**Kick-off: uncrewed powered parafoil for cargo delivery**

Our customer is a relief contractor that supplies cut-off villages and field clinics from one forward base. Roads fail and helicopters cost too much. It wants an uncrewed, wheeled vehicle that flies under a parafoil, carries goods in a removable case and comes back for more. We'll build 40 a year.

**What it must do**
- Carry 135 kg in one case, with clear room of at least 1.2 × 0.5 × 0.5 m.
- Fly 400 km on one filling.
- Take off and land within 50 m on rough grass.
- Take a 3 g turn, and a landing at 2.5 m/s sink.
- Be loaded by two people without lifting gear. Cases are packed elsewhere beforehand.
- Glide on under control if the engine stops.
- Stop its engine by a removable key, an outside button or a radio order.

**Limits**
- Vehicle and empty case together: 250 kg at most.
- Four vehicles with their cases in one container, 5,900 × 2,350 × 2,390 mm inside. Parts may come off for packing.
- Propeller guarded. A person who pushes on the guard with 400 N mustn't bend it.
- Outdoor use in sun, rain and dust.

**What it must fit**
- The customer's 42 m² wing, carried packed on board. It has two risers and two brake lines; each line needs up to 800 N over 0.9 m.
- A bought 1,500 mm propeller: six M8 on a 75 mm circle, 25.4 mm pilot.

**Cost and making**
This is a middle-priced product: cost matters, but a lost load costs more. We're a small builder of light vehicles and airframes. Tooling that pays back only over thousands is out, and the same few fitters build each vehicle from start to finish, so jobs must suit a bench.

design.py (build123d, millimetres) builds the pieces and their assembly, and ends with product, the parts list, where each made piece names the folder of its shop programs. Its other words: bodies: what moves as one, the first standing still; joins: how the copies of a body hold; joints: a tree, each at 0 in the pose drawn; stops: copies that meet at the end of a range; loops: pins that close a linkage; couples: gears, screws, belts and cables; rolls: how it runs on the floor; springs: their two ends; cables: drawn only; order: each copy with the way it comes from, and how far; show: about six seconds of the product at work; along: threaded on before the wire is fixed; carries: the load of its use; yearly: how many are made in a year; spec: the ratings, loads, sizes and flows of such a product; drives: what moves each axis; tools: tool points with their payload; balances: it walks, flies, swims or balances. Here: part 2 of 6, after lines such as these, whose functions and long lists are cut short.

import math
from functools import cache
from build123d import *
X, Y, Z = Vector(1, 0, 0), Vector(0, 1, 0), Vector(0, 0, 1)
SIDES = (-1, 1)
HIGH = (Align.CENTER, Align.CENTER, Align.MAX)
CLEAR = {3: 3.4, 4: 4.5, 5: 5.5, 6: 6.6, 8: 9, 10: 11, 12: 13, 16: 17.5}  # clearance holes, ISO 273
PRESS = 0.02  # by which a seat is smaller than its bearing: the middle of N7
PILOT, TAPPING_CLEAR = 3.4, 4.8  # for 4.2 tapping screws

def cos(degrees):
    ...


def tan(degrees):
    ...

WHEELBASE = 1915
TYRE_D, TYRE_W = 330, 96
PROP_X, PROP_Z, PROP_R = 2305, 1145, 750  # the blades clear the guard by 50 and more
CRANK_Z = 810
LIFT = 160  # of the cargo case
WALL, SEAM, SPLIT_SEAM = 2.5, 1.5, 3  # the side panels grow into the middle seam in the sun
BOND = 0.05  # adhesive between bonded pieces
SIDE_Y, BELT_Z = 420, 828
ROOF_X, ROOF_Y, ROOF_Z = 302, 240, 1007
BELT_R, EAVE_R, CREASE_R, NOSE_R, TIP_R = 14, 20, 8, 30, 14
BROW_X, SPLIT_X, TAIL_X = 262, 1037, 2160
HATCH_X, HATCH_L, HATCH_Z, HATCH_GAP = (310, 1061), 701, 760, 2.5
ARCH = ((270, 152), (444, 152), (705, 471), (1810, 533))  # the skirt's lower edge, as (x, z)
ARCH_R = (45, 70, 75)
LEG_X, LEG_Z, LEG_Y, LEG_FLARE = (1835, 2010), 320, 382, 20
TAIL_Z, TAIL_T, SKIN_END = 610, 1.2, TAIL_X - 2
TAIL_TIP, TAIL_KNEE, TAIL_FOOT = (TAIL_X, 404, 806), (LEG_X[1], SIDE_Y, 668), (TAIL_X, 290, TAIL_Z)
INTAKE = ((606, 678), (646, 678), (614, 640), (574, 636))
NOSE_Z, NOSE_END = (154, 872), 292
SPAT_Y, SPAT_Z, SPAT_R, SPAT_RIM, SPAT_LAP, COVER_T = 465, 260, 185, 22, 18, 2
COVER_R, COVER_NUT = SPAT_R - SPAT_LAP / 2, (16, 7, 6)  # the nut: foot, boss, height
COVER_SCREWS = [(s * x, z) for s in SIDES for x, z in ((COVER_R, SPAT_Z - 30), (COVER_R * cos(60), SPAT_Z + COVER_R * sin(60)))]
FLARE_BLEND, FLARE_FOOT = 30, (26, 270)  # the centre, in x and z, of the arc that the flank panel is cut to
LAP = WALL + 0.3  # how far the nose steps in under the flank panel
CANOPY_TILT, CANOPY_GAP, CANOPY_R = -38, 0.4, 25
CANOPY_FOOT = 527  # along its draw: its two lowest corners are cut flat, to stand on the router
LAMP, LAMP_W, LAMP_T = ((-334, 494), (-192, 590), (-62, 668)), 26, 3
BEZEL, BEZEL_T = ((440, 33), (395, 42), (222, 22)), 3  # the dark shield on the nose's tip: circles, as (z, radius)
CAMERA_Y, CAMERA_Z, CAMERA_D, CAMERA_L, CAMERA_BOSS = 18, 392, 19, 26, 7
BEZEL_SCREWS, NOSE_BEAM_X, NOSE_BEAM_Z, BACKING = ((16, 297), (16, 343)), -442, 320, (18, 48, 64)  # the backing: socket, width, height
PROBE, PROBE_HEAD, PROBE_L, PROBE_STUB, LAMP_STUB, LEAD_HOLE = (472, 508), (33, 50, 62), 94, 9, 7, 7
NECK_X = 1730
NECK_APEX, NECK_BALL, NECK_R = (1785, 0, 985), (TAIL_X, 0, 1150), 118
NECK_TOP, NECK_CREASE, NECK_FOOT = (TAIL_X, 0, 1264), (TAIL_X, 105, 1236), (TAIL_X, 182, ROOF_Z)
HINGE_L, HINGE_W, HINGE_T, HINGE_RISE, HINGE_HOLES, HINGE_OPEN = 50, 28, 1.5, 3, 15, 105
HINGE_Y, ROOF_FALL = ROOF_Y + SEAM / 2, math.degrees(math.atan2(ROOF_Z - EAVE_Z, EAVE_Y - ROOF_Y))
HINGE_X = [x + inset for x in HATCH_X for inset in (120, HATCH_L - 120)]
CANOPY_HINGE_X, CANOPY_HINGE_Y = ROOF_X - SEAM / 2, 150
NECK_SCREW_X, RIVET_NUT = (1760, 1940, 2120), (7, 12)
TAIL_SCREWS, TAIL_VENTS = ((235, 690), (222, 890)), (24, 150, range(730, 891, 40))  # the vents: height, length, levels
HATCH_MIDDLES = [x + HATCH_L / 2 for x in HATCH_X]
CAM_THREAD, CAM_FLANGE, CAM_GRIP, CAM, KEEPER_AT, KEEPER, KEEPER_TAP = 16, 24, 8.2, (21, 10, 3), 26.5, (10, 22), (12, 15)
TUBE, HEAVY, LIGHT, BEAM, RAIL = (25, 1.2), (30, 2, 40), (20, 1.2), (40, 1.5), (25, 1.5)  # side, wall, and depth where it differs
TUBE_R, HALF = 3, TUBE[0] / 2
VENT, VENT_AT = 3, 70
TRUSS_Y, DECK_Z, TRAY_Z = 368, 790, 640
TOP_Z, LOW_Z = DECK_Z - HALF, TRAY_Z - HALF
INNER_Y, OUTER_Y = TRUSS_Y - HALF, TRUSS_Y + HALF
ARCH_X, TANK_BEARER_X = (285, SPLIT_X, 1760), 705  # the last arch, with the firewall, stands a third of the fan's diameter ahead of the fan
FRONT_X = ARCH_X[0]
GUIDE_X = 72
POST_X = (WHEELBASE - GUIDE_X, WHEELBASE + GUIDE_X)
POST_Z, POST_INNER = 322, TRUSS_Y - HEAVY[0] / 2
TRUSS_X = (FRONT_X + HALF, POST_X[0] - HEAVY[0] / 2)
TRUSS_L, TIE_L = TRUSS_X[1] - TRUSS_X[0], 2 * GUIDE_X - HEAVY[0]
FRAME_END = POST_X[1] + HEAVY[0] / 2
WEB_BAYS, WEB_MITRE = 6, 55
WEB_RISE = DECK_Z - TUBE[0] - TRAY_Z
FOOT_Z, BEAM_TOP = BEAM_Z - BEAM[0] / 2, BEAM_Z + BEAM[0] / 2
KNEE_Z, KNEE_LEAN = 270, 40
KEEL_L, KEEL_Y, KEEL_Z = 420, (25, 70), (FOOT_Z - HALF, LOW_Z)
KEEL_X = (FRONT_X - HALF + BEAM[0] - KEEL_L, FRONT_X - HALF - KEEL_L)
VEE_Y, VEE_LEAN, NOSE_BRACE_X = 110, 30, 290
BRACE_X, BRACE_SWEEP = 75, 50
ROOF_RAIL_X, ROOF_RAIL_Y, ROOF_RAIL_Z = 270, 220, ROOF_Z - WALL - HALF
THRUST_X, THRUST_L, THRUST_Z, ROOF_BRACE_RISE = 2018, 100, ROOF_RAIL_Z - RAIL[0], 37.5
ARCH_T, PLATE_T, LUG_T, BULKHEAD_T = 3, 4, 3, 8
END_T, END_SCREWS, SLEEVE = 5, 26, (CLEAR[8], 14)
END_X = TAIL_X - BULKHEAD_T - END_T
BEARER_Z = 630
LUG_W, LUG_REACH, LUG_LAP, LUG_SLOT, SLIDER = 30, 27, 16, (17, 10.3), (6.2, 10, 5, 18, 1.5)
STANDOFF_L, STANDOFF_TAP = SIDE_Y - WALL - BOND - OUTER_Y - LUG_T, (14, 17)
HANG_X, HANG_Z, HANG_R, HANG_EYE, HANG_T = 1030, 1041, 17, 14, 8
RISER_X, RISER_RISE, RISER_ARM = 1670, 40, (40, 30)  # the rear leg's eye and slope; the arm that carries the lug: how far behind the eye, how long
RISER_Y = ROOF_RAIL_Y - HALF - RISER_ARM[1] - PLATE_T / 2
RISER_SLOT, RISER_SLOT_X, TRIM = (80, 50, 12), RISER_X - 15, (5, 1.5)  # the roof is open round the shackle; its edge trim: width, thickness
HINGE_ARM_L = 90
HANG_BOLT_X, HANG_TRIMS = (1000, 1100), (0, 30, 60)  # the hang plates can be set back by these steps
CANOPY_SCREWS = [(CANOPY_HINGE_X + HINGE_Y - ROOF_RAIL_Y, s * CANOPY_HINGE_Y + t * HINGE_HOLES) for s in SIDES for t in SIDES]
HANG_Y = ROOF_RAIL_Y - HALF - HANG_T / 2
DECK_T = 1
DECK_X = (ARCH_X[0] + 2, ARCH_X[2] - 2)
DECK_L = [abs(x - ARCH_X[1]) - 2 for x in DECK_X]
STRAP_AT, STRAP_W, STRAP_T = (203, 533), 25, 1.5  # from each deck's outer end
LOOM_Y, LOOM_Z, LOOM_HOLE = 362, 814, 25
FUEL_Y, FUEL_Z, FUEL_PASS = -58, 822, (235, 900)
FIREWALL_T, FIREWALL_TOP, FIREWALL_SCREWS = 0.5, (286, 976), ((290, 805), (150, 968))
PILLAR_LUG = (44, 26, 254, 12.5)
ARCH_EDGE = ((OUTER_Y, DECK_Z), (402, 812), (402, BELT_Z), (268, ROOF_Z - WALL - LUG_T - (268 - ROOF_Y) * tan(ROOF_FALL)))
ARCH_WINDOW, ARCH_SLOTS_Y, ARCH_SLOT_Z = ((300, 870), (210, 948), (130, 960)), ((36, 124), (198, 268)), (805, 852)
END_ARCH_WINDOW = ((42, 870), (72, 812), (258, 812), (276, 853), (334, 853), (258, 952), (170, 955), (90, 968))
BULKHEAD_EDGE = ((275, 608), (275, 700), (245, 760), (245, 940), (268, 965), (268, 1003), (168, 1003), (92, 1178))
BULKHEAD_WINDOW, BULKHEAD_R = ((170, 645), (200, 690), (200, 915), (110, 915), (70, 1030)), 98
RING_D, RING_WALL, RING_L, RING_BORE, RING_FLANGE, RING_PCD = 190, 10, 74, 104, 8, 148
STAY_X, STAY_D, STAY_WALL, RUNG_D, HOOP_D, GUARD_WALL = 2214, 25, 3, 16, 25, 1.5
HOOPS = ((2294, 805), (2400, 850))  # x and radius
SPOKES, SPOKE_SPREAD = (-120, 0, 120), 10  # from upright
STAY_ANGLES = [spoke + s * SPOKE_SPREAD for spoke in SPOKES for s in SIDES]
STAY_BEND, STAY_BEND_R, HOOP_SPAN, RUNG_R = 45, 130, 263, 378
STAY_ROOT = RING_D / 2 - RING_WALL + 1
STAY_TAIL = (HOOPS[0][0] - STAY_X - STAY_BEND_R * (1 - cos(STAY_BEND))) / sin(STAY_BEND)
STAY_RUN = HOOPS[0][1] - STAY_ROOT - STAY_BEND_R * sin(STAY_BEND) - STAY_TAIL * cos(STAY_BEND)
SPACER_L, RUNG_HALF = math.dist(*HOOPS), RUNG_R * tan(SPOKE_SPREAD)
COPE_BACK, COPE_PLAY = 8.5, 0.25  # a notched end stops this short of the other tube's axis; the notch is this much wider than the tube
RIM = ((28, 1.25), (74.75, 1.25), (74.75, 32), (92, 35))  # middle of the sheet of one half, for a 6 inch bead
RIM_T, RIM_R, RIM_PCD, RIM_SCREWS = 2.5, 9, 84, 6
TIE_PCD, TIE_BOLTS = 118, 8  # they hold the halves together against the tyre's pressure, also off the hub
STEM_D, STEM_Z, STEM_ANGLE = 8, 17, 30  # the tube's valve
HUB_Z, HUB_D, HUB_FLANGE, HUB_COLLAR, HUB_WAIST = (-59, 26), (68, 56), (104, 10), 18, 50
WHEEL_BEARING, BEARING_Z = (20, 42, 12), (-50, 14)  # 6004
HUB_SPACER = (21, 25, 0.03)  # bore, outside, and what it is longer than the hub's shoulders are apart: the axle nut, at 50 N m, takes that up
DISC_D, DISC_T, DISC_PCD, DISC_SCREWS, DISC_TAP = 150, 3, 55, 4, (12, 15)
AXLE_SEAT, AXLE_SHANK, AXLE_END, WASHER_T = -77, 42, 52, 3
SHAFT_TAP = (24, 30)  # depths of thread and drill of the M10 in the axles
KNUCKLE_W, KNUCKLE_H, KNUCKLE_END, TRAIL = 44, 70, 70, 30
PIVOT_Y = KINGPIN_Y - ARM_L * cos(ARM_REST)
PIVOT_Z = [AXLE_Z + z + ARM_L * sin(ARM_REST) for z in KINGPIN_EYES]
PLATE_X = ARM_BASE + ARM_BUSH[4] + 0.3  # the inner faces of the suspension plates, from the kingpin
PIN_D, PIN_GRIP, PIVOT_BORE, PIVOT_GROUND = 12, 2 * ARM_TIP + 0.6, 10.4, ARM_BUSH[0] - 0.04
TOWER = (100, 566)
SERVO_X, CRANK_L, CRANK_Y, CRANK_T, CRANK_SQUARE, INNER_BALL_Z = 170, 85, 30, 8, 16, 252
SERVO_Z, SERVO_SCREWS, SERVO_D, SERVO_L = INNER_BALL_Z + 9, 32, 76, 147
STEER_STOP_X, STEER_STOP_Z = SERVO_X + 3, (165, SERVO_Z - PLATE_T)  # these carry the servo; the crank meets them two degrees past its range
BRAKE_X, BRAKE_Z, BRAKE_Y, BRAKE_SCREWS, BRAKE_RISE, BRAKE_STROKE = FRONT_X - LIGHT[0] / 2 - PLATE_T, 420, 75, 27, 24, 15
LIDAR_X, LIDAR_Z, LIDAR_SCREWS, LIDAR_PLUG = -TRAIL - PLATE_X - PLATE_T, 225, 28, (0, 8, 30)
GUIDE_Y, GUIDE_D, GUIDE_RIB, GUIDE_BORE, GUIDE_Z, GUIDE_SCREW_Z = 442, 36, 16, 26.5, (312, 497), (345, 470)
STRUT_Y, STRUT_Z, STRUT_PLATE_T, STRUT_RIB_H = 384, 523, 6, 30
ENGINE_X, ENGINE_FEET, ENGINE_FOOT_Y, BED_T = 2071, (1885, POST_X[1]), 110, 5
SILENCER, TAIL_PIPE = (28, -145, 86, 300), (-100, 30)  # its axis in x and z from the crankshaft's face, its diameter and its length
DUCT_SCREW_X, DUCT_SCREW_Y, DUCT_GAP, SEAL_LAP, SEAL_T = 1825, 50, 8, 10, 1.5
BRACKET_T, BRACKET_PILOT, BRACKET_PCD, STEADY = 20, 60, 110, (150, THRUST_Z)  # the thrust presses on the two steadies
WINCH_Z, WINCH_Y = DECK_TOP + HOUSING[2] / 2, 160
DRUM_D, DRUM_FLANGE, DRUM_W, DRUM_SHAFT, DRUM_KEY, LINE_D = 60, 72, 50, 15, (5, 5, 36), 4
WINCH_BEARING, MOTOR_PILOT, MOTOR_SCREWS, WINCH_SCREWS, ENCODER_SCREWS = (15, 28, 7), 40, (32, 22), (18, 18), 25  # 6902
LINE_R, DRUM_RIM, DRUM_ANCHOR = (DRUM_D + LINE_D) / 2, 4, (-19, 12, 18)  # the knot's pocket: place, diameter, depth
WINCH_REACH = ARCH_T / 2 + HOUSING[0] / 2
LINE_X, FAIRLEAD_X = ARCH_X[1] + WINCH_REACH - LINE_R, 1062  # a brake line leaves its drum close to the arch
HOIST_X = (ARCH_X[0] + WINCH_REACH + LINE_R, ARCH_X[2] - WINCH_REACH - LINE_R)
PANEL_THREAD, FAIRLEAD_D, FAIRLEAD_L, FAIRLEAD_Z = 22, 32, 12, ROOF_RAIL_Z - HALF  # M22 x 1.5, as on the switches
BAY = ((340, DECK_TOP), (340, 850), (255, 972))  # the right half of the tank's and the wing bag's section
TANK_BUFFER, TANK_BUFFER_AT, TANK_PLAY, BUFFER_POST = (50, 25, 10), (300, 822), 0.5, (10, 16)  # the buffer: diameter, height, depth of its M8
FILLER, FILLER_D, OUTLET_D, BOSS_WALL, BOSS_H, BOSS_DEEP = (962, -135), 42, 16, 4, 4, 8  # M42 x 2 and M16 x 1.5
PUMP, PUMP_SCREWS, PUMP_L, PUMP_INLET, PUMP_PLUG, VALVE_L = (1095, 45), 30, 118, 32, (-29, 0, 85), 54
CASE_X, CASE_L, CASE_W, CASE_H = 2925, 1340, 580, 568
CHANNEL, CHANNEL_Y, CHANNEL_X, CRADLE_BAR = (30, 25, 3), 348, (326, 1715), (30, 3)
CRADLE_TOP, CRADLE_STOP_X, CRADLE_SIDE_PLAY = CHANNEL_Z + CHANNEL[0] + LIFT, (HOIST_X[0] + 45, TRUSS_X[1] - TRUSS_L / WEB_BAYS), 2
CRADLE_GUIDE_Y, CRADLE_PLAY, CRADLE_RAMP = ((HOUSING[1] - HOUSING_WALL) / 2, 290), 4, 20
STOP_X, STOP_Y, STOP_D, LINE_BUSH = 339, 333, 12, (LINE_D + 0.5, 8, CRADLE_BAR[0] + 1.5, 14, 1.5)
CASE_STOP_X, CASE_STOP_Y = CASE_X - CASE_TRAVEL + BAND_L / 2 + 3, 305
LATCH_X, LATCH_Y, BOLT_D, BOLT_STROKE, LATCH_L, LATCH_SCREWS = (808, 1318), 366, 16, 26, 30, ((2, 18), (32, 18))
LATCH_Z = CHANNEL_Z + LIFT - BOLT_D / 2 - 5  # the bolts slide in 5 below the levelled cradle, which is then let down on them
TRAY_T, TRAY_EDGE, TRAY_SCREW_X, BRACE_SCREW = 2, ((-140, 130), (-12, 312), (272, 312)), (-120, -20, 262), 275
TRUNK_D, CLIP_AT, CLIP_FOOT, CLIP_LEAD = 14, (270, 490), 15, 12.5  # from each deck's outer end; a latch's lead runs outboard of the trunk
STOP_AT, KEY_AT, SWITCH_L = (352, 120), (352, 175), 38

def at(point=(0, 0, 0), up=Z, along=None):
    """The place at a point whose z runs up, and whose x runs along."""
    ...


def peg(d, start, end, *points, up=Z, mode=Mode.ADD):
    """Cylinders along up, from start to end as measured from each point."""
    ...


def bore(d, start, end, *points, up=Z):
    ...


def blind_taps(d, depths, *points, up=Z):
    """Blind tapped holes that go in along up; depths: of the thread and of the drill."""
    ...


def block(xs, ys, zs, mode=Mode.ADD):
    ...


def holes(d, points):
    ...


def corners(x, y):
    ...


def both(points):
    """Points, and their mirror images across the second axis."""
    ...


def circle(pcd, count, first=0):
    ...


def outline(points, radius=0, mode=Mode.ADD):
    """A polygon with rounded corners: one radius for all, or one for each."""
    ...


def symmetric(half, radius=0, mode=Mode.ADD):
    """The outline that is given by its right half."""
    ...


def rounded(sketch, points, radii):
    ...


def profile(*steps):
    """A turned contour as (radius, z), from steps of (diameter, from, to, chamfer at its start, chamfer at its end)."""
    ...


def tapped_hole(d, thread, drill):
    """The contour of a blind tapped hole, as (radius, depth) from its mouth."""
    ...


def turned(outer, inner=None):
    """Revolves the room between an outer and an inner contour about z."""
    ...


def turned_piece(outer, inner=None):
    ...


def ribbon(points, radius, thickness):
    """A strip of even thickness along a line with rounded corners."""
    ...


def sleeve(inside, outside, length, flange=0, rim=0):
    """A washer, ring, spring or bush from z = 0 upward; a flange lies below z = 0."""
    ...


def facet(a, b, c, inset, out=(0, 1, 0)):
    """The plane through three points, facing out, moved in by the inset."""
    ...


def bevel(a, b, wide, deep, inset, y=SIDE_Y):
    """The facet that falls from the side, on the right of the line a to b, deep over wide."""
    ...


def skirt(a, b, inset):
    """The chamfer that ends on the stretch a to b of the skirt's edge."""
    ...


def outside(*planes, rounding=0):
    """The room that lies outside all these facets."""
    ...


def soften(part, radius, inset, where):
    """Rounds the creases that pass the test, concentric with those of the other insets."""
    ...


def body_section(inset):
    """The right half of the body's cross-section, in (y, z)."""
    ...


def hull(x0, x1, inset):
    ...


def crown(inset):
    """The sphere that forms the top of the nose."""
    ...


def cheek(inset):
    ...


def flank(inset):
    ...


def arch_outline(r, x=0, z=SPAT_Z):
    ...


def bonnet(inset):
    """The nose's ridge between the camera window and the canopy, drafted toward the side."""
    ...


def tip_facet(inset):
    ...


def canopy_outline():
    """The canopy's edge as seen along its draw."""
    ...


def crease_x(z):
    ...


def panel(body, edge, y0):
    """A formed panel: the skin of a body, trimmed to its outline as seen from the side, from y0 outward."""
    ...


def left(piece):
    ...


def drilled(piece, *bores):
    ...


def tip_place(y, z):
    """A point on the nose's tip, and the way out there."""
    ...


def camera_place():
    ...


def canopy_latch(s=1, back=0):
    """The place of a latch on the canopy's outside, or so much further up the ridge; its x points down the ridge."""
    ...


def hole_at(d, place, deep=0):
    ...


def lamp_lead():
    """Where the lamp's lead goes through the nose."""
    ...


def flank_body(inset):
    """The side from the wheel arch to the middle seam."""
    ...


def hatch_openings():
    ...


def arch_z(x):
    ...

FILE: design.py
def flank_outline():
    end, knee = SPLIT_X - SPLIT_SEAM / 2, (crease_x(500), 500)
    with BuildSketch() as sketch:
        edge = [(knee[0], ARCH[0][1]), *ARCH[1:3], (end, arch_z(end)), (end, ROOF_Z + 5), (BROW_X, ROOF_Z + 5), (BROW_X, BELT_Z - 12), knee]
        outline(edge, (0, *ARCH_R[:2], 0, 0, 0, 10, 0))
        add(arch_outline(NOSE_END + SEAM - FLARE_FOOT[0], *FLARE_FOOT), mode=Mode.SUBTRACT)
        add(hatch_openings(), mode=Mode.SUBTRACT)
        outline(INTAKE, 7, Mode.SUBTRACT)
    return sketch.sketch


def on_pillar(x, s=1):
    """A place on the outside of the skin, between the roof and the eave."""
    y = PILLAR_LUG[2]
    return at((x, s * y, ROOF_Z - (y - ROOF_Y) * tan(ROOF_FALL)), Z.rotate(Axis.X, -s * ROOF_FALL))


PILLAR_SCREW_X = [x + t * PILLAR_LUG[3] for x in ARCH_X[:2] for t in SIDES]


def flank_holes():
    return (LEAD_HOLE, (PROBE[0], SIDE_Y, PROBE[1]), Y), *[hole_at(CLEAR[4], on_pillar(x)) for x in PILLAR_SCREW_X if x < SPLIT_X]


def quarter_holes():
    return [hole_at(CLEAR[4], on_pillar(x)) for x in PILLAR_SCREW_X if x > SPLIT_X]


@cache
def make_flank_right():
    return drilled(panel(flank_body, flank_outline(), ROOF_Y + SEAM), *flank_holes())


def make_flank_left():
    return left(make_flank_right())


@cache
def quarter_body(inset):
    """The side from the middle seam to the tail, with the leg's fairing."""
    front, back = LEG_X
    with BuildPart() as part:
        add(hull(SPLIT_X - 60, TAIL_X + 60, inset))
        add(outside(skirt(*ARCH[2:4], inset), bevel((front, 600), (front, 300), LEG_FLARE, SIDE_Y - LEG_Y, inset), rounding=16 + inset), mode=Mode.SUBTRACT)
        soften(part, CREASE_R, inset, lambda p: p.Y > 419 - inset and 0 < p.Z < 700 and SPLIT_X - 59 < p.X < back)
        add(outside(facet(TAIL_KNEE, TAIL_TIP, TAIL_FOOT, inset), bevel((back, 300), (back, 600), LEG_FLARE, SIDE_Y - LEG_Y, inset), rounding=16 + inset), mode=Mode.SUBTRACT)
        soften(part, CREASE_R, inset, lambda p: p.Y > 200 and 0 < p.Z < 900 and back - 30 < p.X < TAIL_X + 59)
    return part.part


def quarter_outline():
    start, front, back = SPLIT_X + SPLIT_SEAM / 2, LEG_X[0] - LEG_FLARE, LEG_X[1] + LEG_FLARE
    with BuildSketch() as sketch:
        edge = [(start, arch_z(start)), (front, arch_z(front)), (front, LEG_Z), (back, LEG_Z), (back, TAIL_Z), (SKIN_END, TAIL_Z), (SKIN_END, ROOF_Z + 5), (start, ROOF_Z + 5)]
        outline(edge, (0, ARCH_R[2], 0, 0, 10, 0, 0, 0))
        add(hatch_openings(), mode=Mode.SUBTRACT)
        with Locations(*[(WHEELBASE + s * GUIDE_X, LEG_Z) for s in SIDES]):
            RectangleRounded(GUIDE_RIB + 10, 2 * (GUIDE_Z[1] + 4 - LEG_Z), 7, mode=Mode.SUBTRACT)
    return sketch.sketch


@cache
def make_quarter_right():
    return drilled(panel(quarter_body, quarter_outline(), ROOF_Y + SEAM), *quarter_holes())


def make_quarter_left():
    return left(make_quarter_right())


def hatch_body(inset):
    return hull(-HATCH_L / 2 - 60, HATCH_L / 2 + 60, inset)


def hatch_latch():
    return at((-KEEPER_AT, SIDE_Y, TOP_Z), Y, X)


def leaf_screws(leaf):
    """The places of the screws in a hinge's moving leaf, on the face that it lies on."""
    return [leaf * Location((s * HINGE_HOLES, HINGE_Y - ROOF_RAIL_Y, -HINGE_RISE)) for s in SIDES]


def hatch_holes():
    leaves = [Location((x - HATCH_MIDDLES[0], HINGE_Y, ROOF_Z + HINGE_RISE), (-ROOF_FALL, 0, 0)) for x in HINGE_X[:2]]
    return hole_at(CAM_THREAD + 0.25, hatch_latch()), *[hole_at(CLEAR[4] + 1, place) for leaf in leaves for place in leaf_screws(leaf)]


def make_hatch():
    with BuildSketch() as edge:
        with Locations((0, HATCH_Z)):
            Rectangle(HATCH_L, 300, align=(Align.CENTER, Align.MIN))
    return drilled(panel(hatch_body, edge.sketch, ROOF_Y + SEAM), *hatch_holes())


@cache
def canopy_body(inset):
    """Flush with the roof, the canopy lies over the nose."""
    over = inset - CANOPY_GAP - WALL
    with BuildPart() as part:
        block((-700, 700), (-700, 700), (350, ROOF_Z - inset))
        add(crown(over), mode=Mode.INTERSECT)
        add(cheek(over), mode=Mode.INTERSECT)
        add(left(cheek(over)), mode=Mode.INTERSECT)
        soften(part, CANOPY_R, inset, lambda p: p.Z > 351 and max(p.X, abs(p.Y)) < 699)
    return part.part


def canopy_form(inset):
    """The canopy's body, laid so that it draws along z."""
    with BuildPart() as part:
        add(canopy_body(inset), rotation=(0, -CANOPY_TILT, 0))
    return part.part


CANOPY_HINGES = [at((CANOPY_HINGE_X, s * CANOPY_HINGE_Y, ROOF_Z + HINGE_RISE), Z, Y) for s in SIDES]


def canopy_holes():
    laid = Rotation(0, -CANOPY_TILT, 0)
    screws = [hole_at(CLEAR[4] + 1, laid * place) for leaf in CANOPY_HINGES for place in leaf_screws(leaf)]
    return *[hole_at(CAM_THREAD + 0.25, laid * canopy_latch(s)) for s in SIDES], *screws


def make_canopy():
    with BuildPart() as part:
        add(canopy_form(0))
        add(canopy_form(WALL), mode=Mode.SUBTRACT)
        with BuildSketch(Plane.XY.offset(CANOPY_FOOT)):
            add(canopy_outline())
        extrude(amount=300, mode=Mode.INTERSECT)
    return drilled(part.part, *canopy_holes())


def make_wheel_cover():
    with BuildPart() as part:
        with BuildSketch():
            add(arch_outline(SPAT_R))
            split(bisect_by=Plane.XZ.offset(-NOSE_Z[0]), keep=Keep.BOTTOM)
            holes(CLEAR[4], COVER_SCREWS)
        extrude(amount=COVER_T)
    return part.part


def make_cover_nut():
    foot, boss, high = COVER_NUT
    return turned_piece(profile((foot, 0, 1.2), (boss, 1.2, high)), profile((4, 0, high)))


@cache
def neck_body(inset):
    """The rear of the roof, with the teardrop that rises from it to the propeller's hub."""
    apex, ball = Vector(NECK_APEX), Vector(NECK_BALL)
    reach, radius = (ball - apex).length, NECK_R - inset
    cone = math.asin(NECK_R / reach)
    touch = (reach - radius * math.sin(cone), radius * math.cos(cone))
    with BuildPart() as part:
        block((apex.X + 20, TAIL_X + 30), (-ROOF_Y, ROOF_Y), (940, ball.Z + 2 * NECK_R))
        for s in SIDES:
            split(bisect_by=facet(apex, (TAIL_X, s * NECK_CREASE[1], NECK_CREASE[2]), NECK_TOP, inset, Z), keep=Keep.BOTTOM)
        with BuildSketch(Plane(apex, x_dir=ball - apex, z_dir=(0, 1, 0))):
            with BuildLine():
                Polyline((reach + radius, 0), (inset / math.sin(cone), 0), touch)
                RadiusArc(touch, (reach + radius, 0), radius)
            make_face()
        revolve(axis=Axis(apex, ball - apex))
        for s in SIDES:
            split(bisect_by=facet(apex, *[(x, s * y, z) for x, y, z in (NECK_CREASE, NECK_FOOT)], inset, (0, s, 0)), keep=Keep.BOTTOM)
        with Locations(((NECK_X + TAIL_X) / 2, 0, ROOF_Z - inset)):
            Box(TAIL_X - NECK_X + 60, 2 * ROOF_Y + 60, 80, align=HIGH)
    return part.part


def make_neck():
    with BuildPart() as part:
        add(neck_body(0))
        add(neck_body(WALL), mode=Mode.SUBTRACT)
        with Locations((NECK_X, 0, ROOF_Z - WALL)):
            Box(SKIN_END - NECK_X, 2 * ROOF_Y, 400, align=(Align.MIN, Align.CENTER, Align.MIN), mode=Mode.INTERSECT)
        bore(CLEAR[6], -8, 8, *[(x, s * ROOF_RAIL_Y, ROOF_Z) for x in NECK_SCREW_X for s in SIDES])
    return part.part


def make_roof():
    """The hinges clamp it to the rails and the hinge arms, and load it no further; its wide holes let it grow in the sun."""
    with BuildPart() as part:
        with BuildSketch():
            symmetric([(ROOF_Y, ROOF_X), (ROOF_Y, NECK_X - SEAM)], 2)
            holes(TAPPING_CLEAR + 3, both([(ROOF_RAIL_Y, x + s * HINGE_HOLES) for x in HINGE_X for s in SIDES]))
            holes(TAPPING_CLEAR + 3, [(y, x) for x, y in CANOPY_SCREWS])
            holes(FILLER_D + 12, [(-FILLER[1], FILLER[0])])
            holes(FAIRLEAD_D + 6, both([(WINCH_Y, FAIRLEAD_X)]))
            holes(PANEL_THREAD + 0.5, [(-y, x) for x, y in (STOP_AT, KEY_AT)])
            with Locations(*both([(RISER_Y, RISER_SLOT_X)])):
                RectangleRounded(*RISER_SLOT, rotation=90, mode=Mode.SUBTRACT)
            with Locations(*both([(HANG_Y, HANG_X + HANG_TRIMS[-1] / 2)])):
                RectangleRounded(HANG_T + 4, HANG_TRIMS[-1] + 2 * HANG_R + 22, 1, mode=Mode.SUBTRACT)
        extrude(amount=WALL)
    return part.part


def make_slot_trim():
    """Lines a riser's slot in the roof, whose top is at z = 0."""
    (long, wide, radius), (lap, thick) = RISER_SLOT, TRIM
    with BuildPart() as part:
        for grow, amount in ((lap, thick), (0, -WALL)):
            with BuildSketch():
                RectangleRounded(long + 2 * grow, wide + 2 * grow, radius + grow)
                RectangleRounded(long - 2 * thick, wide - 2 * thick, radius - thick, mode=Mode.SUBTRACT)
            extrude(amount=amount)
    return part.part


def bulkhead_screws():
    return both([(ROOF_RAIL_Y + s * END_SCREWS, z) for z in (BEARER_Z, ROOF_RAIL_Z) for s in SIDES])


def make_tail_cover():
    """The engine's service door: open at the top, it drops out from under the guard."""
    # Aluminium, with vents, since the silencer lies close before it
    high, long, levels = TAIL_VENTS
    with BuildPart() as part:
        with BuildSketch():
            add(body_section(0))
            outline([(0, TAIL_Z), TAIL_FOOT[1:], TAIL_TIP[1:], (SIDE_Y - 4, BELT_Z), (SIDE_Y, ROOF_Z), (0, ROOF_Z)], mode=Mode.INTERSECT)
            mirror(about=Plane.YZ)
            symmetric([NECK_FOOT[1:], NECK_CREASE[1:], (1, NECK_TOP[2])])
            with Locations((0, NECK_BALL[2])):
                Circle(NECK_R)
            holes(RING_D + 2, [(0, PROP_Z)])
            symmetric([(RING_D / 2 + 1, PROP_Z), (RING_D / 2 + 1, PROP_Z + RING_D)], mode=Mode.SUBTRACT)
            holes(CLEAR[5], both(TAIL_SCREWS))
            holes(TAIL_PIPE[1] + 40, [(TAIL_PIPE[0], CRANK_Z + SILENCER[1])])
            with Locations(*both([(long / 2 + 15, z) for z in levels])):
                SlotOverall(long, high, mode=Mode.SUBTRACT)
        extrude(amount=TAIL_T)
    return part.part


def tip_body(inset, relief=0):
    with BuildPart() as part:
        block((-500, -380), (0, 60), (150, 500))
        add(bonnet(inset - relief), mode=Mode.INTERSECT)
        split(bisect_by=tip_facet(inset), keep=Keep.BOTTOM)
        soften(part, TIP_R, inset, lambda p: 0 < p.Y < 60 and 151 < p.Z < 499 and p.X < -381)
    return part.part


def make_bezel():
    """The dark shield on the nose's tip, which carries the two cameras."""
    (top, top_r), (wide, wide_r), (foot, foot_r) = BEZEL
    with BuildPart() as part:
        add(tip_body(-BEZEL_T))
        peg(CAMERA_D + 5, 0, CAMERA_BOSS, camera_place()[0] + X * CAMERA_BOSS / 2, camera_place()[0], up=-X)
        add(tip_body(-BOND, CANOPY_GAP), mode=Mode.SUBTRACT)
        with BuildSketch(Plane.YZ.offset(-500)):
            symmetric([(foot_r - 3, foot - foot_r), (wide_r + 1, wide), (top_r - 5, top + top_r)], (15, 150, 22))
        extrude(amount=110, mode=Mode.INTERSECT)
        bore(CAMERA_D + 0.5, -8, 8, camera_place()[0], up=-X)
        for point, out in (tip_place(*screw) for screw in BEZEL_SCREWS):
            bore(TAPPING_CLEAR, -8, 8, point, up=out)
        mirror(about=Plane.XZ)
    return part.part


def make_nose_backing():
    """Caps the nose beam; the bezel's screws clamp both halves of the nose to it."""
    (socket, wide, high), half = BACKING, LIGHT[0] / 2 + 0.15
    with BuildPart() as part:
        block((-500, NOSE_BEAM_X + socket), (0, wide / 2), (NOSE_BEAM_Z - high / 2, NOSE_BEAM_Z + high / 2))
        split(bisect_by=tip_facet(WALL), keep=Keep.BOTTOM)
        block((NOSE_BEAM_X, 0), (0, half), (NOSE_BEAM_Z - half, NOSE_BEAM_Z + half), Mode.SUBTRACT)
        for point, out in (tip_place(*screw) for screw in BEZEL_SCREWS):
            bore(PILOT, -40, 0, point, up=out)
        mirror(about=Plane.XZ)
    return part.part


def make_lamp_right():
    with BuildPart() as part:
        add(flank(-LAMP_T))
        add(flank(-BOND), mode=Mode.SUBTRACT)
        with BuildSketch(Plane.XZ):
            SlotArc(Edge.make_three_point_arc(*LAMP), LAMP_W)
        extrude(amount=-SIDE_Y, mode=Mode.INTERSECT)
        peg(LEAD_HOLE - 1, -LAMP_STUB, 1, lamp_lead()[0], up=lamp_lead()[1])
    return part.part


def make_lamp_left():
    return left(make_lamp_right())


def make_probe_right():
    """A pitot-static probe on a raked mast; its foot stands at the origin."""
    head = Vector(PROBE_HEAD)
    with BuildPart() as part:
        peg(8, 0, head.length, up=head)
        peg(12, -PROBE_L / 2, 5, head, up=X)
        peg(7, -PROBE_L, 0, head, up=X)
        peg(18, 0, 4, up=Y)
        split(bisect_by=Plane.XZ, keep=Keep.BOTTOM)
        peg(LEAD_HOLE - 1, -PROBE_STUB, 0, up=Y)
        bore(3, -PROBE_L, 10 - PROBE_L, head, up=X)
    return part.part


def make_probe_left():
    return left(make_probe_right())


def make_camera():
    return turned_piece(profile((CAMERA_D, -CAMERA_L, 0, 1), (CAMERA_D + 4, 0, 1.5, 0, 0.5)), [(0, -CAMERA_L), (0, 0.9), (6, 0.9), (6.6, 1.5)])


def make_standoff(length=STANDOFF_L):
    """Bonded to the inside of a panel by its foot, which lies at z = 0."""
    return turned_piece(profile((28, 0, 2.5), (14, 2.5, length, 0, 0.5)), [(0, 0), *[(r, length - deep) for r, deep in tapped_hole(6, *STANDOFF_TAP)[::-1]]])


def make_nose_standoff():
    return make_standoff(STANDOFF_L - LAP)


def make_hinge_base():
    """The fixed leaf of a torque hinge, with its pin and the lug that ends its swing; x is its axis."""
    with BuildPart() as part:
        block((-HINGE_L / 2, HINGE_L / 2), (-HINGE_W, 0), (-HINGE_RISE, HINGE_T - HINGE_RISE))
        peg(2 * HINGE_RISE, -HINGE_L / 2, HINGE_L / 2, up=X)
        block((-HINGE_L / 4 - 0.1, HINGE_L / 4 + 0.1), (-3.6, 4), (-4, 7), Mode.SUBTRACT)
        with BuildSketch(Plane.YZ):
            face = [tuple(Vector(y, HINGE_T - HINGE_RISE).rotate(Axis.Z, HINGE_OPEN))[:2] for y in (7, 12)]
            outline([(-12, -2), (-3.6, -2), (-3.6, 3), *face])
        extrude(amount=4, both=True)
        peg(3.02, -HINGE_L / 2, HINGE_L / 2, up=X)
        bore(TAPPING_CLEAR, -5, 0, *[(s * HINGE_HOLES, ROOF_RAIL_Y - HINGE_Y, 0) for s in SIDES])
    return part.part


def make_nut_plate():
    return sheet_of(12, HINGE_L, 4, [(4, [(0, s * HINGE_HOLES) for s in SIDES])])


def make_hinge_leaf():
    with BuildPart() as part:
        block((-HINGE_L / 2, HINGE_L / 2), (3.2, HINGE_W), (-HINGE_RISE, HINGE_T - HINGE_RISE))
        block((-HINGE_L / 4, HINGE_L / 4), (0, 4), (-HINGE_RISE, HINGE_T - HINGE_RISE))
        peg(2 * HINGE_RISE, -HINGE_L / 4, HINGE_L / 4, up=X)
        bore(3, -HINGE_L, HINGE_L, up=X)
        bore(CLEAR[4], 0, HINGE_RISE, *[place.position for place in leaf_screws(Location())])
    return part.part


KEEPER_L = SIDE_Y - WALL - OUTER_Y


def make_keeper_post():
    """A hatch shuts against its head."""
    (stem, head), neck = KEEPER, SIDE_Y - CAM_GRIP + 0.1 - OUTER_Y
    return turned_piece(profile((stem, 0, neck), (head, neck, KEEPER_L, 1, 0.5)), [*tapped_hole(5, *KEEPER_TAP), (0, KEEPER_L)])


def make_cam_latch():
    """z = 0 is the outside of the panel."""
    return turned_piece(profile((CAM_FLANGE, -WALL - 3, -WALL - BOND), (CAM_THREAD, -WALL - BOND, 4)), profile((8.1, -WALL - 3, 4)))


def make_cam_latch_rotor():
    """Its cam points along x; its grip is drawn folded flat."""
    long, wide, thick = CAM
    with BuildPart() as part:
        with BuildSketch(Plane.XY.offset(-CAM_GRIP)):
            with Locations(((long - wide / 2) / 2, 0)):
                SlotOverall(long + wide / 2, wide)
        extrude(amount=-thick)
        turned(profile((8, -CAM_GRIP, 4.1), (15.5, 4.1, 6.5, 0, 0.5)))
        block((2, 5), (-4, 4), (4.1, 6.5), Mode.SUBTRACT)
    return part.part


def make_cam_latch_ring():
    return turned_piece(profile((CAM_FLANGE, 0, 4, 0, 1.5)), profile((CAM_THREAD, 0, 4)))


# ---------------------------------------------------------------- frame
# The sawn tubes: section, length, and the mitres at their two ends
KNEE_RISE, VEE_RISE, BRACE_RUN = TRAY_Z - TUBE[0] - KNEE_Z, TRAY_Z - TUBE[0] - BEAM_TOP, FRONT_X - HALF - BRACE_X
CUTS = {
    "longeron": (TUBE, TRUSS_L),
    "front post": (TUBE, DECK_Z - BEAM_TOP),
    "leg post": (HEAVY, DECK_Z - POST_Z),
    "leg tie": (TUBE, TIE_L),
    "diagonal": (LIGHT, WEB_RISE / cos(WEB_MITRE), WEB_MITRE, WEB_MITRE),
    "knee brace": (LIGHT, KNEE_RISE / cos(KNEE_LEAN), KNEE_LEAN - 90, KNEE_LEAN),
    "cross tube": (TUBE, 2 * INNER_Y),
    "foot beam": (BEAM, 2 * OUTER_Y),
    "keel tube": (RAIL, KEEL_L),
    "vee brace": (LIGHT, VEE_RISE / cos(VEE_LEAN), VEE_LEAN, VEE_LEAN),
    "plan brace": (LIGHT, BRACE_RUN / cos(BRACE_SWEEP), BRACE_SWEEP - 90, BRACE_SWEEP),
    "engine bearer": (HEAVY, 2 * POST_INNER),
    "front bearer": (HEAVY, 2 * POST_INNER),
    "roof rail": (RAIL, END_X - ROOF_RAIL_X),
    "tail strut": (RAIL, END_X - FRAME_END),
    "thrust arm": (RAIL, THRUST_L),
    "hinge arm": (RAIL, HINGE_ARM_L),
    "riser arm": (RAIL, RISER_ARM[1]),
    "roof brace": (LIGHT, (THRUST_X - ARCH_X[2] - HALF) / cos(ROOF_BRACE_RISE), ROOF_BRACE_RISE, ROOF_BRACE_RISE),
    "steering stop": (LIGHT, STEER_STOP_Z[1] - STEER_STOP_Z[0]),
    "servo riser": (BEAM, STEER_STOP_Z[1] - BEAM_TOP),
    "nose beam": (LIGHT, PLATE_X + PLATE_T + 4 - TRAIL - NOSE_BEAM_X),
    "cradle bar": (CRADLE_BAR, 2 * CHANNEL_Y),
}
# Their cross holes: diameter, distance from the start, side that is drilled, and whether both walls are
DRILLINGS = {
    "longeron": [(d, x - TRUSS_X[0], way, False) for x in HATCH_MIDDLES for d, way in ((CLEAR[5], -Y), (11, Y))],
    "leg post": [(SLEEVE[1] + 0.25, z - POST_Z, Y, True) for z in GUIDE_SCREW_Z],
    "keel tube": [(PILOT, x - KEEL_X[1], X, False) for x in TRAY_SCREW_X],
    "plan brace": [(PILOT, BRACE_SCREW, Y, True)],
    "engine bearer": [(VENT, VENT_AT, -Y, False), *[(SLEEVE[1] + 0.25, POST_INNER + s * ENGINE_FOOT_Y, Y, True) for s in SIDES]],
    "front bearer": [(VENT, VENT_AT, -Y, False), *[(PILOT, POST_INNER + s * DUCT_SCREW_Y, Y, False) for s in SIDES]],
    "roof rail": [(PILOT, x + s * HINGE_HOLES - ROOF_RAIL_X, X, False) for x in HINGE_X for s in SIDES]
    + [(RIVET_NUT[0], x - ROOF_RAIL_X, X, False) for x in NECK_SCREW_X]
    + [(PILOT, DUCT_SCREW_X - ROOF_RAIL_X, Y, True)]
    + [(SLEEVE[1] + 0.25, x - ROOF_RAIL_X, Y, True) for x in HANG_BOLT_X],
    "thrust arm": [(SLEEVE[1] + 0.25, ROOF_RAIL_Y + HALF - STEADY[0], X, True)],
    "hinge arm": [(PILOT, ROOF_RAIL_Y - HALF - CANOPY_HINGE_Y + s * HINGE_HOLES, X, False) for s in SIDES],
    "riser arm": [(VENT, RISER_ARM[1] / 2, -X, False)],
    "steering stop": [],
    "servo riser": [(VENT, CUTS["servo riser"][1] / 2, -Y, False)],
    "cradle bar": [(LINE_BUSH[1] + 0.1, CHANNEL_Y, X, True)],
}


def drillings(name):
    return DRILLINGS.get(name, [(VENT, VENT_AT, -Y, False)])


def corner_radius(wall):
    return max(TUBE_R, wall + 1)


def sawn_tube(name):
    """Tube along z, mitred about y. One with no other holes has a vent for welding."""
    section, length, start, end = [*CUTS[name], 0, 0][:4]
    side, wall, deep = [*section, section[0]][:3]
    with BuildPart() as part:
        with BuildSketch(Plane.XY.offset(-side)):
            RectangleRounded(side, deep, corner_radius(wall))
            RectangleRounded(side - 2 * wall, deep - 2 * wall, corner_radius(wall) - wall, mode=Mode.SUBTRACT)
        extrude(amount=length + 2 * side)
        split(bisect_by=Plane((0, 0, 0), z_dir=(-tan(start), 0, 1)), keep=Keep.TOP)
        split(bisect_by=Plane((0, 0, length), z_dir=(-tan(end), 0, 1)), keep=Keep.BOTTOM)
        for d, z, way, through in drillings(name):
            bore(d, -side * through, side, (0, 0, z), up=way)
    return part.part


def make_longeron():
    return sawn_tube("longeron")


def make_front_post():
    return sawn_tube("front post")


def make_leg_post():
    return sawn_tube("leg post")


def make_leg_tie():
    return sawn_tube("leg tie")


def make_diagonal():
    return sawn_tube("diagonal")


def make_knee_brace():
    return sawn_tube("knee brace")


def make_cross_tube():
    return sawn_tube("cross tube")


def make_foot_beam():
    return sawn_tube("foot beam")


def make_keel_tube():
    return sawn_tube("keel tube")


def make_vee_brace():
    return sawn_tube("vee brace")


def make_plan_brace():
    return sawn_tube("plan brace")


def make_engine_bearer():
    return sawn_tube("engine bearer")


def make_front_bearer():
    return sawn_tube("front bearer")


def make_roof_rail():
    return sawn_tube("roof rail")


def make_tail_strut():
    return sawn_tube("tail strut")


def make_thrust_arm():
    return sawn_tube("thrust arm")


def make_hinge_arm():
    """Stands in from a roof rail, under the roof; a hinge of the canopy is screwed to it."""
    return sawn_tube("hinge arm")


def make_riser_arm():
    """Holds a riser lug far enough from its roof rail for a shackle."""
    return sawn_tube("riser arm")


def make_roof_brace():
    return sawn_tube("roof brace")


def make_steering_stop():
    return sawn_tube("steering stop")


def make_servo_riser():
    return sawn_tube("servo riser")


def make_nose_beam():
    return sawn_tube("nose beam")


def winch_screws(y):
    return [(y + u, WINCH_Z + v) for u, v in corners(*WINCH_SCREWS)]


def rib(winches):
    """A rib that stands on a cross tube, and carries the roof rails and the winches at these places."""
    outer, inner, under = ROOF_RAIL_Y + HALF + 0.2, HANG_Y - HANG_T / 2 - 2, ROOF_RAIL_Z - HALF
    with BuildSketch() as sketch:
        symmetric([*ARCH_EDGE, (outer, ARCH_EDGE[-1][1] + (ARCH_EDGE[-1][0] - outer) * tan(ROOF_FALL)), (outer, under), (inner, under), (inner, ROOF_Z - 5)], (0, 5, 10, 10, 1, 0, 1, 3))
        holes(CLEAR[6], [point for y in winches for point in winch_screws(y)])
        holes(LOOM_HOLE, both([(LOOM_Y, LOOM_Z)]))
        holes(CLEAR[8], both([TANK_BUFFER_AT]))
    return sketch.sketch


def make_arch():
    """The middle one, which takes the wing's pull and its two winches."""
    with BuildPart() as part:
        with BuildSketch():
            add(rib((-WINCH_Y, WINCH_Y)))
            symmetric(ARCH_WINDOW, (14, 40, 40), Mode.SUBTRACT)
            for near, far in ARCH_SLOTS_Y:
                with Locations(*both([((near + far) / 2, sum(ARCH_SLOT_Z) / 2)])):
                    SlotOverall(far - near, ARCH_SLOT_Z[1] - ARCH_SLOT_Z[0], mode=Mode.SUBTRACT)
        extrude(amount=ARCH_T)
    return part.part


def make_end_arch():
    """The first and the last one, each with a hoist; the notches clear the canopy's nut plates."""
    with BuildPart() as part:
        with BuildSketch():
            add(rib((0,)))
            symmetric(END_ARCH_WINDOW, (12, 20, 20, 12, 10, 30, 60, 60), Mode.SUBTRACT)
            with Locations(*both([(CANOPY_HINGE_Y, ROOF_Z)])):
                RectangleRounded(HINGE_L + 8, 22, 3, mode=Mode.SUBTRACT)
            holes(CLEAR[5], both(FIREWALL_SCREWS))
        extrude(amount=ARCH_T)
    return part.part


def make_firewall():
    """Covers the rear arch's windows, and slides in under the roof rails."""
    with BuildPart() as part:
        with BuildSketch():
            symmetric([(OUTER_Y, DECK_Z + 5), *ARCH_EDGE[1:3], FIREWALL_TOP], (2, 5, 10, 10))
            holes(CLEAR[6], winch_screws(0))
            holes(LOOM_HOLE + 12, both([(LOOM_Y, LOOM_Z + 2)]))
            holes(LOOM_HOLE, [FUEL_PASS])
            holes(CLEAR[5], both(FIREWALL_SCREWS))
        extrude(amount=FIREWALL_T)
    return part.part


def make_suspension_plate():
    """Carries the wishbones' pivots between the upper and the lower keel tubes. The two are welded in with the pivot sleeves bolted between them."""
    top, wide, foot = TRAY_Z - TUBE[0], KEEL_Y[1] + HALF, PIVOT_Y + 15
    with BuildPart() as part:
        with BuildSketch():
            symmetric([(foot, PIVOT_Z[0] - 15), (foot, PIVOT_Z[1] + 16), (58, 380), (58, 520), (wide, top - 15), (wide, top)], (15, 30, 60, 60, 20, 0))
            symmetric([(38, NOSE_BEAM_Z + 25), (34, 430)], 20, Mode.SUBTRACT)
            symmetric([(34, 455), (42, top - 28)], 20, Mode.SUBTRACT)
            with Locations(*both([(KEEL_Y[0], KEEL_Z[0])])):
                RectangleRounded(TUBE[0] + 0.4, TUBE[0] + 0.4, TUBE_R - 0.5, mode=Mode.SUBTRACT)
            with Locations((0, NOSE_BEAM_Z)):
                RectangleRounded(LIGHT[0] + 0.4, LIGHT[0] + 0.4, TUBE_R - 0.5, mode=Mode.SUBTRACT)
            holes(44, [(0, (LIDAR_Z + NOSE_BEAM_Z) / 2)])
            holes(PIVOT_BORE, both([(PIVOT_Y, z) for z in PIVOT_Z]))
            holes(4, both([(LIDAR_SCREWS, LIDAR_Z)]))
        extrude(amount=PLATE_T)
    return part.part

def make_tower():
    top = TRAY_Z - TUBE[0]
    with BuildPart() as part:
        with BuildSketch():
            symmetric([(KEEL_Y[1] - 10, top - 34), (TOWER[0] + 10, TOWER[1] - 22), (TOWER[0] + 24, TOWER[1] + 5), (KEEL_Y[1] + HALF + 10, top)], (30, 16, 16, 3))
            holes(PIN_D + 0.25, both([TOWER]))
        extrude(amount=PLATE_T)
    return part.part


def make_servo_plate():
    back, wide = FRONT_X - HALF + BEAM[0] - SERVO_X, KEEL_Y[0] + HALF + LIGHT[0] + 3
    edge = [(-44, 42), (-14, wide), (20, wide), (back - BEAM[0], BEAM[0] / 2 + 3), (back + 3, BEAM[0] / 2 + 3)]
    with BuildPart() as part:
        with BuildSketch():
            outline([*edge, *[(x, -y) for x, y in edge[::-1]]], 6)
            holes(40, [(0, 0), (66, 0)])
            holes(CLEAR[6], corners(SERVO_SCREWS, SERVO_SCREWS))
        extrude(amount=PLATE_T)
    return part.part


def make_brake_bar():
    reach = VEE_Y + (BRAKE_Z - BEAM_TOP) * tan(VEE_LEAN)
    with BuildPart() as part:
        with BuildSketch():
            symmetric([(BRAKE_Y + 20, -38), (reach - 10, -20), (reach + 15, 20), (BRAKE_Y + 20, 38)], (20, 3, 3, 20))
            SlotOverall(2 * BRAKE_Y - 36, 40, mode=Mode.SUBTRACT)
            with Locations(*both([((BRAKE_Y + reach) / 2, 0)])):
                SlotOverall(reach - BRAKE_Y - 50, 26, mode=Mode.SUBTRACT)
            holes(CLEAR[6], corners(BRAKE_Y, BRAKE_SCREWS))
        extrude(amount=PLATE_T)
    return part.part


def make_strut_plate():
    with BuildPart() as part:
        with BuildSketch():
            symmetric([(TIE_L / 2, TRUSS_Y - HALF - STRUT_Y), (TIE_L / 2, 0), (26, 29)], (0, 0, 15))
            holes(CLEAR[12], [(0, 0)])
        extrude(amount=STRUT_PLATE_T)
    return part.part


def make_strut_rib():
    return sheet_of(TIE_L, STRUT_RIB_H, LUG_T)


def make_cradle_guide():
    """Stands out from a cross tube, under the deck. Its ramp centres the rising cradle; the middle ones also carry a hoist."""
    reach = WINCH_REACH + LINE_R - HALF - CRADLE_BAR[0] / 2 - CRADLE_PLAY
    with BuildPart() as part:
        with BuildSketch():
            outline([(0, 0), (reach, 0), (reach, -15), (reach - CRADLE_RAMP, -16 - CRADLE_RAMP), (0, -TUBE[0])], (0, 1, 8, 4, 0))
        extrude(amount=LUG_T)
    return part.part


def make_cradle_stop():
    """Wraps a top longeron. Its ramp centres a rising channel, whose upper outer edge ends at the origin; x is outboard."""
    inner, under, play = INNER_Y - CHANNEL_Y, TOP_Z - HALF - CRADLE_TOP, CRADLE_SIDE_PLAY
    edge = [(-18, 0), (play, 0), (play, -5), (inner + 2, -25), (inner + 9, -25), (inner + 22, under), (inner, under), (inner, under + 21), (-2, under + 21), (-18, 8)]
    with BuildPart() as part:
        with BuildSketch():
            outline(edge, (2, 0, 8, 2, 3, 0, 0, 0, 4, 4))
        extrude(amount=LUG_T)
    return part.part


def make_case_stop():
    """Hangs from the rear cross tube, behind a runner of the lifted case; its origin is that tube's lower front edge."""
    face, foot, side = CASE_STOP_X - ARCH_X[2] + HALF, CASE_H + LIFT - 10 - TOP_Z + HALF, TUBE[0]
    edge = [(3, 0), (3, -8), (face, -16), (face, foot), (face + 18, foot - 24), (face + 26, foot - 24), (face + 26, 0), (side + 6, 20), (side, 20), (side, 0)]
    with BuildPart() as part:
        with BuildSketch():
            outline(edge, (0, 4, 6, 10, 2, 3, 10, 3, 0, 0))
        extrude(amount=PLATE_T)
    return part.part


def make_riser_lug():
    """Caps a riser arm. Its origin is the eye that the rear leg of a riser is shackled to, level with the roof rail."""
    tail, half = RISER_ARM[0] + HALF, HALF - 0.5
    with BuildPart() as part:
        with BuildSketch() as sketch:
            Circle(HANG_R)
            outline([(0, -half), (tail, -half), (tail, half), (0, half)], (0, TUBE_R, TUBE_R, 0))
            rounded(sketch, [(half, s * half) for s in SIDES], (10, 10))
            holes(HANG_EYE, [(0, 0)])
        extrude(amount=PLATE_T)
    return part.part


def make_fairlead_bracket():
    """Lies in the corner of the middle arch and a roof rail, so that a brake line loads the frame; its origin is the line."""
    front, rail = ARCH_X[1] + ARCH_T / 2 - FAIRLEAD_X, ROOF_RAIL_Y - WINCH_Y
    with BuildPart() as part:
        with BuildSketch():
            outline([(front, -22), (22, -22), (22, rail), (front, rail)], (0, 18, 3, 0))
            holes(PANEL_THREAD + 0.5, [(0, 0)])
        extrude(amount=PLATE_T)
    return part.part


def make_bed_rail():
    with BuildPart() as part:
        with BuildSketch():
            outline([(x, y) for x, y in zip((POST_X[0] - 8, *[ENGINE_FEET[1] + 22] * 2, POST_X[0] - 8), (-22, -22, 22, 22))], 6)
            holes(CLEAR[8], [(x, 0) for x in ENGINE_FEET])
        extrude(amount=BED_T)
    return part.part


def make_post_sleeve():
    """Welded into a tube and dressed flush, it keeps the bolt that passes through from crushing the tube."""
    return sleeve(*SLEEVE, HEAVY[2])


def make_rail_sleeve():
    return sleeve(*SLEEVE, RAIL[0])


def make_end_plate():
    with BuildPart() as part:
        with BuildSketch():
            symmetric([(HALF + 2, -HALF), (END_SCREWS + 11, -9), (END_SCREWS + 11, 9), (HALF + 2, HALF)], 4)
            holes(CLEAR[6], both([(END_SCREWS, 0)]))
        extrude(amount=END_T)
    return part.part


def make_lug(slotted=False):
    with BuildPart() as part:
        with BuildSketch():
            outline([(-14, -LUG_W / 2), (LUG_REACH + LUG_LAP, -LUG_W / 2), (LUG_REACH + LUG_LAP, LUG_W / 2), (-14, LUG_W / 2)], (12, 2, 2, 12))
            if slotted:
                SlotOverall(*LUG_SLOT, rotation=90, mode=Mode.SUBTRACT)
            else:
                holes(CLEAR[6] + 0.9, [(0, 0)])
        extrude(amount=LUG_T)
    return part.part


def make_slotted_lug():
    return make_lug(True)


def make_pillar_lug():
    long, wide, _, apart = PILLAR_LUG
    return sheet_of(long, wide, LUG_T, [(4, both([(apart, 0)]))])


def make_latch_lug():
    """Wraps the top longeron; a latch is bolted between two."""
    top, inner, outer = DECK_Z - TUBE[0] - LATCH_Z, INNER_Y - LATCH_Y, OUTER_Y - LATCH_Y
    with BuildPart() as part:
        with BuildSketch():
            outline([(inner, top), (inner, 8), (42, 8), (42, 28), (outer + 10, top + 20), (outer, top + 20), (outer, top)], (0, 8, 8, 10, 3, 0, 0))
            holes(CLEAR[6], LATCH_SCREWS)
        extrude(amount=LUG_T)
    return part.part


def make_hang_plate():
    """The wing's riser is shackled to its eye. Three pairs of holes in its foot trim the vehicle."""
    eye, bolts = HANG_Z - ROOF_RAIL_Z, [(x - HANG_X - trim, 0) for x in HANG_BOLT_X for trim in HANG_TRIMS]
    front, rear = min(bolts)[0] - 15, max(bolts)[0] + 15
    with BuildPart() as part:
        with BuildSketch():
            outline([(front, -12), (rear, -12), (rear, 12), (front, 12)], 6)
            symmetric([(HANG_R + 8, 0), (HANG_R + 8, 12), (HANG_R, 22), (HANG_R, eye)], (0, 0, 8, 0))
            with Locations((0, eye)):
                Circle(HANG_R)
            holes(HANG_EYE, [(0, eye)])
            holes(CLEAR[8], bolts)
        extrude(amount=HANG_T)
    return part.part


def deck(length, bolts=()):
    """The floor of a bay; x runs from its outer end."""
    with BuildPart() as part:
        with BuildSketch():
            outline([(3, -OUTER_Y + 3), (length - 3, -OUTER_Y + 3), (length - 3, OUTER_Y - 3), (3, OUTER_Y - 3)], 3)
            with Locations(*[(x, s * (BAY[0][0] + 1)) for x in STRAP_AT for s in SIDES]):
                SlotOverall(STRAP_W + 8, 6, mode=Mode.SUBTRACT)
            with Locations((HOIST_X[0] - DECK_X[0], 0)):
                SlotOverall(DRUM_W + 10, 16, rotation=90, mode=Mode.SUBTRACT)
            holes(PILOT, [(x, s * (LOOM_Y - CLIP_FOOT)) for x in CLIP_AT for s in SIDES])
            if bolts:
                holes(CLEAR[5], bolts)
        extrude(amount=DECK_T)
    return part.part


def make_deck():
    return deck(DECK_L[0])


def make_rear_deck():
    return deck(DECK_L[1], [(DECK_X[1] - PUMP[0] + s * PUMP_SCREWS, -PUMP[1]) for s in SIDES])


def make_bulkhead():
    """Closes the frame at the tail, and comes off to change the belt. It is of 7075, since a push on top of the guard bends its shoulders to 350 MPa."""
    with BuildPart() as part:
        with BuildSketch():
            symmetric(BULKHEAD_EDGE, (10, 30, 30, 20, 10, 1, 15, 0))
            with Locations((0, PROP_Z)):
                Circle(BULKHEAD_R)
            symmetric(BULKHEAD_WINDOW, (20, 20, 20, 30, 30), Mode.SUBTRACT)
            holes(RING_BORE, [(0, PROP_Z)])
            holes(8, [(y, PROP_Z + z) for y, z in circle(RING_PCD, 6, 30)])
            holes(6, bulkhead_screws())
            holes(5, both(TAIL_SCREWS))
        extrude(amount=BULKHEAD_T)
    return part.part


# ---------------------------------------------------------------- guard
def guard_ring_blank():
    return turned_piece(profile((RING_D, 0, RING_L, 0.5, 1)), profile((RING_BORE, 0, RING_FLANGE), (RING_D - 2 * RING_WALL, RING_FLANGE, RING_L, 0, -0.5)))


def make_guard_ring():
    with BuildPart() as part:
        add(guard_ring_blank())
        bore(CLEAR[8], 0, RING_FLANGE, *circle(RING_PCD, 6))
        for angle in STAY_ANGLES:
            bore(STAY_D + 0.25, RING_D / 2 - RING_WALL - 3, RING_D, (0, 0, STAY_X - TAIL_X), up=X.rotate(Axis.Z, angle))
    return part.part


def round_tube(path, d, wall=GUARD_WALL):
    with BuildSketch(Plane(path @ 0, z_dir=path % 0)) as section:
        Circle(d / 2)
        Circle(d / 2 - wall, mode=Mode.SUBTRACT)
    sweep(section.sketch, path)


STAY_HEADING = X.rotate(Axis.Z, STAY_BEND)
STAY_END = Vector(HOOPS[0][1] - STAY_ROOT, HOOPS[0][0] - STAY_X)


def make_stay():
    """Runs out along x, and bends back to the first hoop, to which its end is notched."""
    knee = STAY_END - STAY_HEADING * STAY_TAIL
    with BuildPart() as part:
        with BuildLine() as path:
            Line((0, 0), (STAY_RUN, 0))
            TangentArc((STAY_RUN, 0), knee, tangent=X)
            Line(knee, STAY_END - STAY_HEADING * COPE_BACK)
        round_tube(path.wire(), STAY_D, STAY_WALL)
        bore(HOOP_D + COPE_PLAY, -STAY_D, STAY_D, STAY_END)
    return part.part


def make_rung():
    with BuildPart() as part:
        round_tube(Edge.make_line((COPE_BACK - RUNG_HALF, 0), (RUNG_HALF - COPE_BACK, 0)), RUNG_D)
        for s in SIDES:
            bore(STAY_D + COPE_PLAY, -STAY_D, STAY_D, (s * RUNG_HALF, 0), up=Z.rotate(Axis.Y, s * SPOKE_SPREAD))
    return part.part


def make_hoop_spacer():
    with BuildPart() as part:
        round_tube(Edge.make_line((COPE_BACK, 0), (SPACER_L - COPE_BACK, 0)), STAY_D)
        bore(HOOP_D + COPE_PLAY, -STAY_D, STAY_D, (0, 0), (SPACER_L, 0))
    return part.part


def hoop(radius):
    with BuildPart() as part:
        with BuildLine() as path:
            CenterArc((0, 0), radius, -HOOP_SPAN / 2, HOOP_SPAN)
        round_tube(path.wire(), HOOP_D)
    return part.part


def make_front_hoop():
    return hoop(HOOPS[0][1])


def make_rear_hoop():
    return hoop(HOOPS[1][1])


# ---------------------------------------------------------------- wheels
AXLE_START, AXLE_THREAD = AXLE_SEAT - AXLE_SHANK, HUB_Z[1] - 0.5


def make_axle():
    d = WHEEL_BEARING[0] - 0.02
    outer = profile((d, AXLE_START, AXLE_SEAT, 1), (26, AXLE_SEAT, BEARING_Z[0], 0, 0.3), (d, BEARING_Z[0], AXLE_THREAD - 1, 0, 0.5), (13, AXLE_THREAD - 1, AXLE_THREAD + 3), (16, AXLE_THREAD + 3, AXLE_END, 0, 1.5))
    return turned_piece(outer, [*[(r, AXLE_START + deep) for r, deep in tapped_hole(10, *SHAFT_TAP)], (0, AXLE_END)])


def hub_blank():
    (start, end), (barrel, pilot), (flange, thick), (_, seat, width) = HUB_Z, HUB_D, HUB_FLANGE, WHEEL_BEARING
    outer = profile((barrel, start, start + HUB_COLLAR, 0.5), (HUB_WAIST, start + HUB_COLLAR, -RIM_T - thick), (flange, -RIM_T - thick, -RIM_T, 0.5, 0.5), (pilot - 0.4, -RIM_T, end, 0, 1))
    return turned_piece(outer, profile((seat - PRESS, start, BEARING_Z[0] + width, -0.5), (36, BEARING_Z[0] + width, BEARING_Z[1]), (seat - PRESS, BEARING_Z[1], end, 0, -0.5)))


def make_hub():
    with BuildPart() as part:
        add(hub_blank())
        bore(6, -RIM_T - HUB_FLANGE[1], 0, *circle(RIM_PCD, RIM_SCREWS))
        blind_taps(5, DISC_TAP, *[(x, y, HUB_Z[0]) for x, y in circle(DISC_PCD, DISC_SCREWS)])
    return part.part


def bearing_spacer(size, bearing, faces):
    """Drawn as made, before it is clamped."""
    inside, outside, spare = size
    return sleeve(inside, outside, faces[1] - faces[0] - bearing[2] + spare)


def make_hub_spacer():
    return bearing_spacer(HUB_SPACER, WHEEL_BEARING, BEARING_Z)


def make_axle_washer():
    return sleeve(16.5, 26, WASHER_T)


def make_end_washer():
    return sleeve(10.5, 25, WASHER_T)


def make_rim_half():
    with BuildPart() as part:
        with BuildSketch(Plane.XZ):
            add(ribbon(RIM, RIM_R, RIM_T))
        revolve(axis=Axis.Z)
        bore(CLEAR[6], 0, RIM_T, *circle(RIM_PCD, RIM_SCREWS), *circle(TIE_PCD, TIE_BOLTS))
        bore(STEM_D + 1, 0, RIM[3][0], (0, 0, STEM_Z), up=X.rotate(Axis.Z, STEM_ANGLE))
    return part.part


def make_valve_stem():
    """It leaves the tube toward the axle, and turns outboard."""
    bead = RIM[1][0] + RIM_T / 2
    with BuildPart() as part:
        peg(STEM_D, bead - 21, bead + 1, (0, 0, STEM_Z), up=X)
        peg(STEM_D - 1, 0, 26, (bead - 16, 0, STEM_Z))
        peg(2 * bead - 0.04, 0, TYRE_W, mode=Mode.INTERSECT)
    return part.part
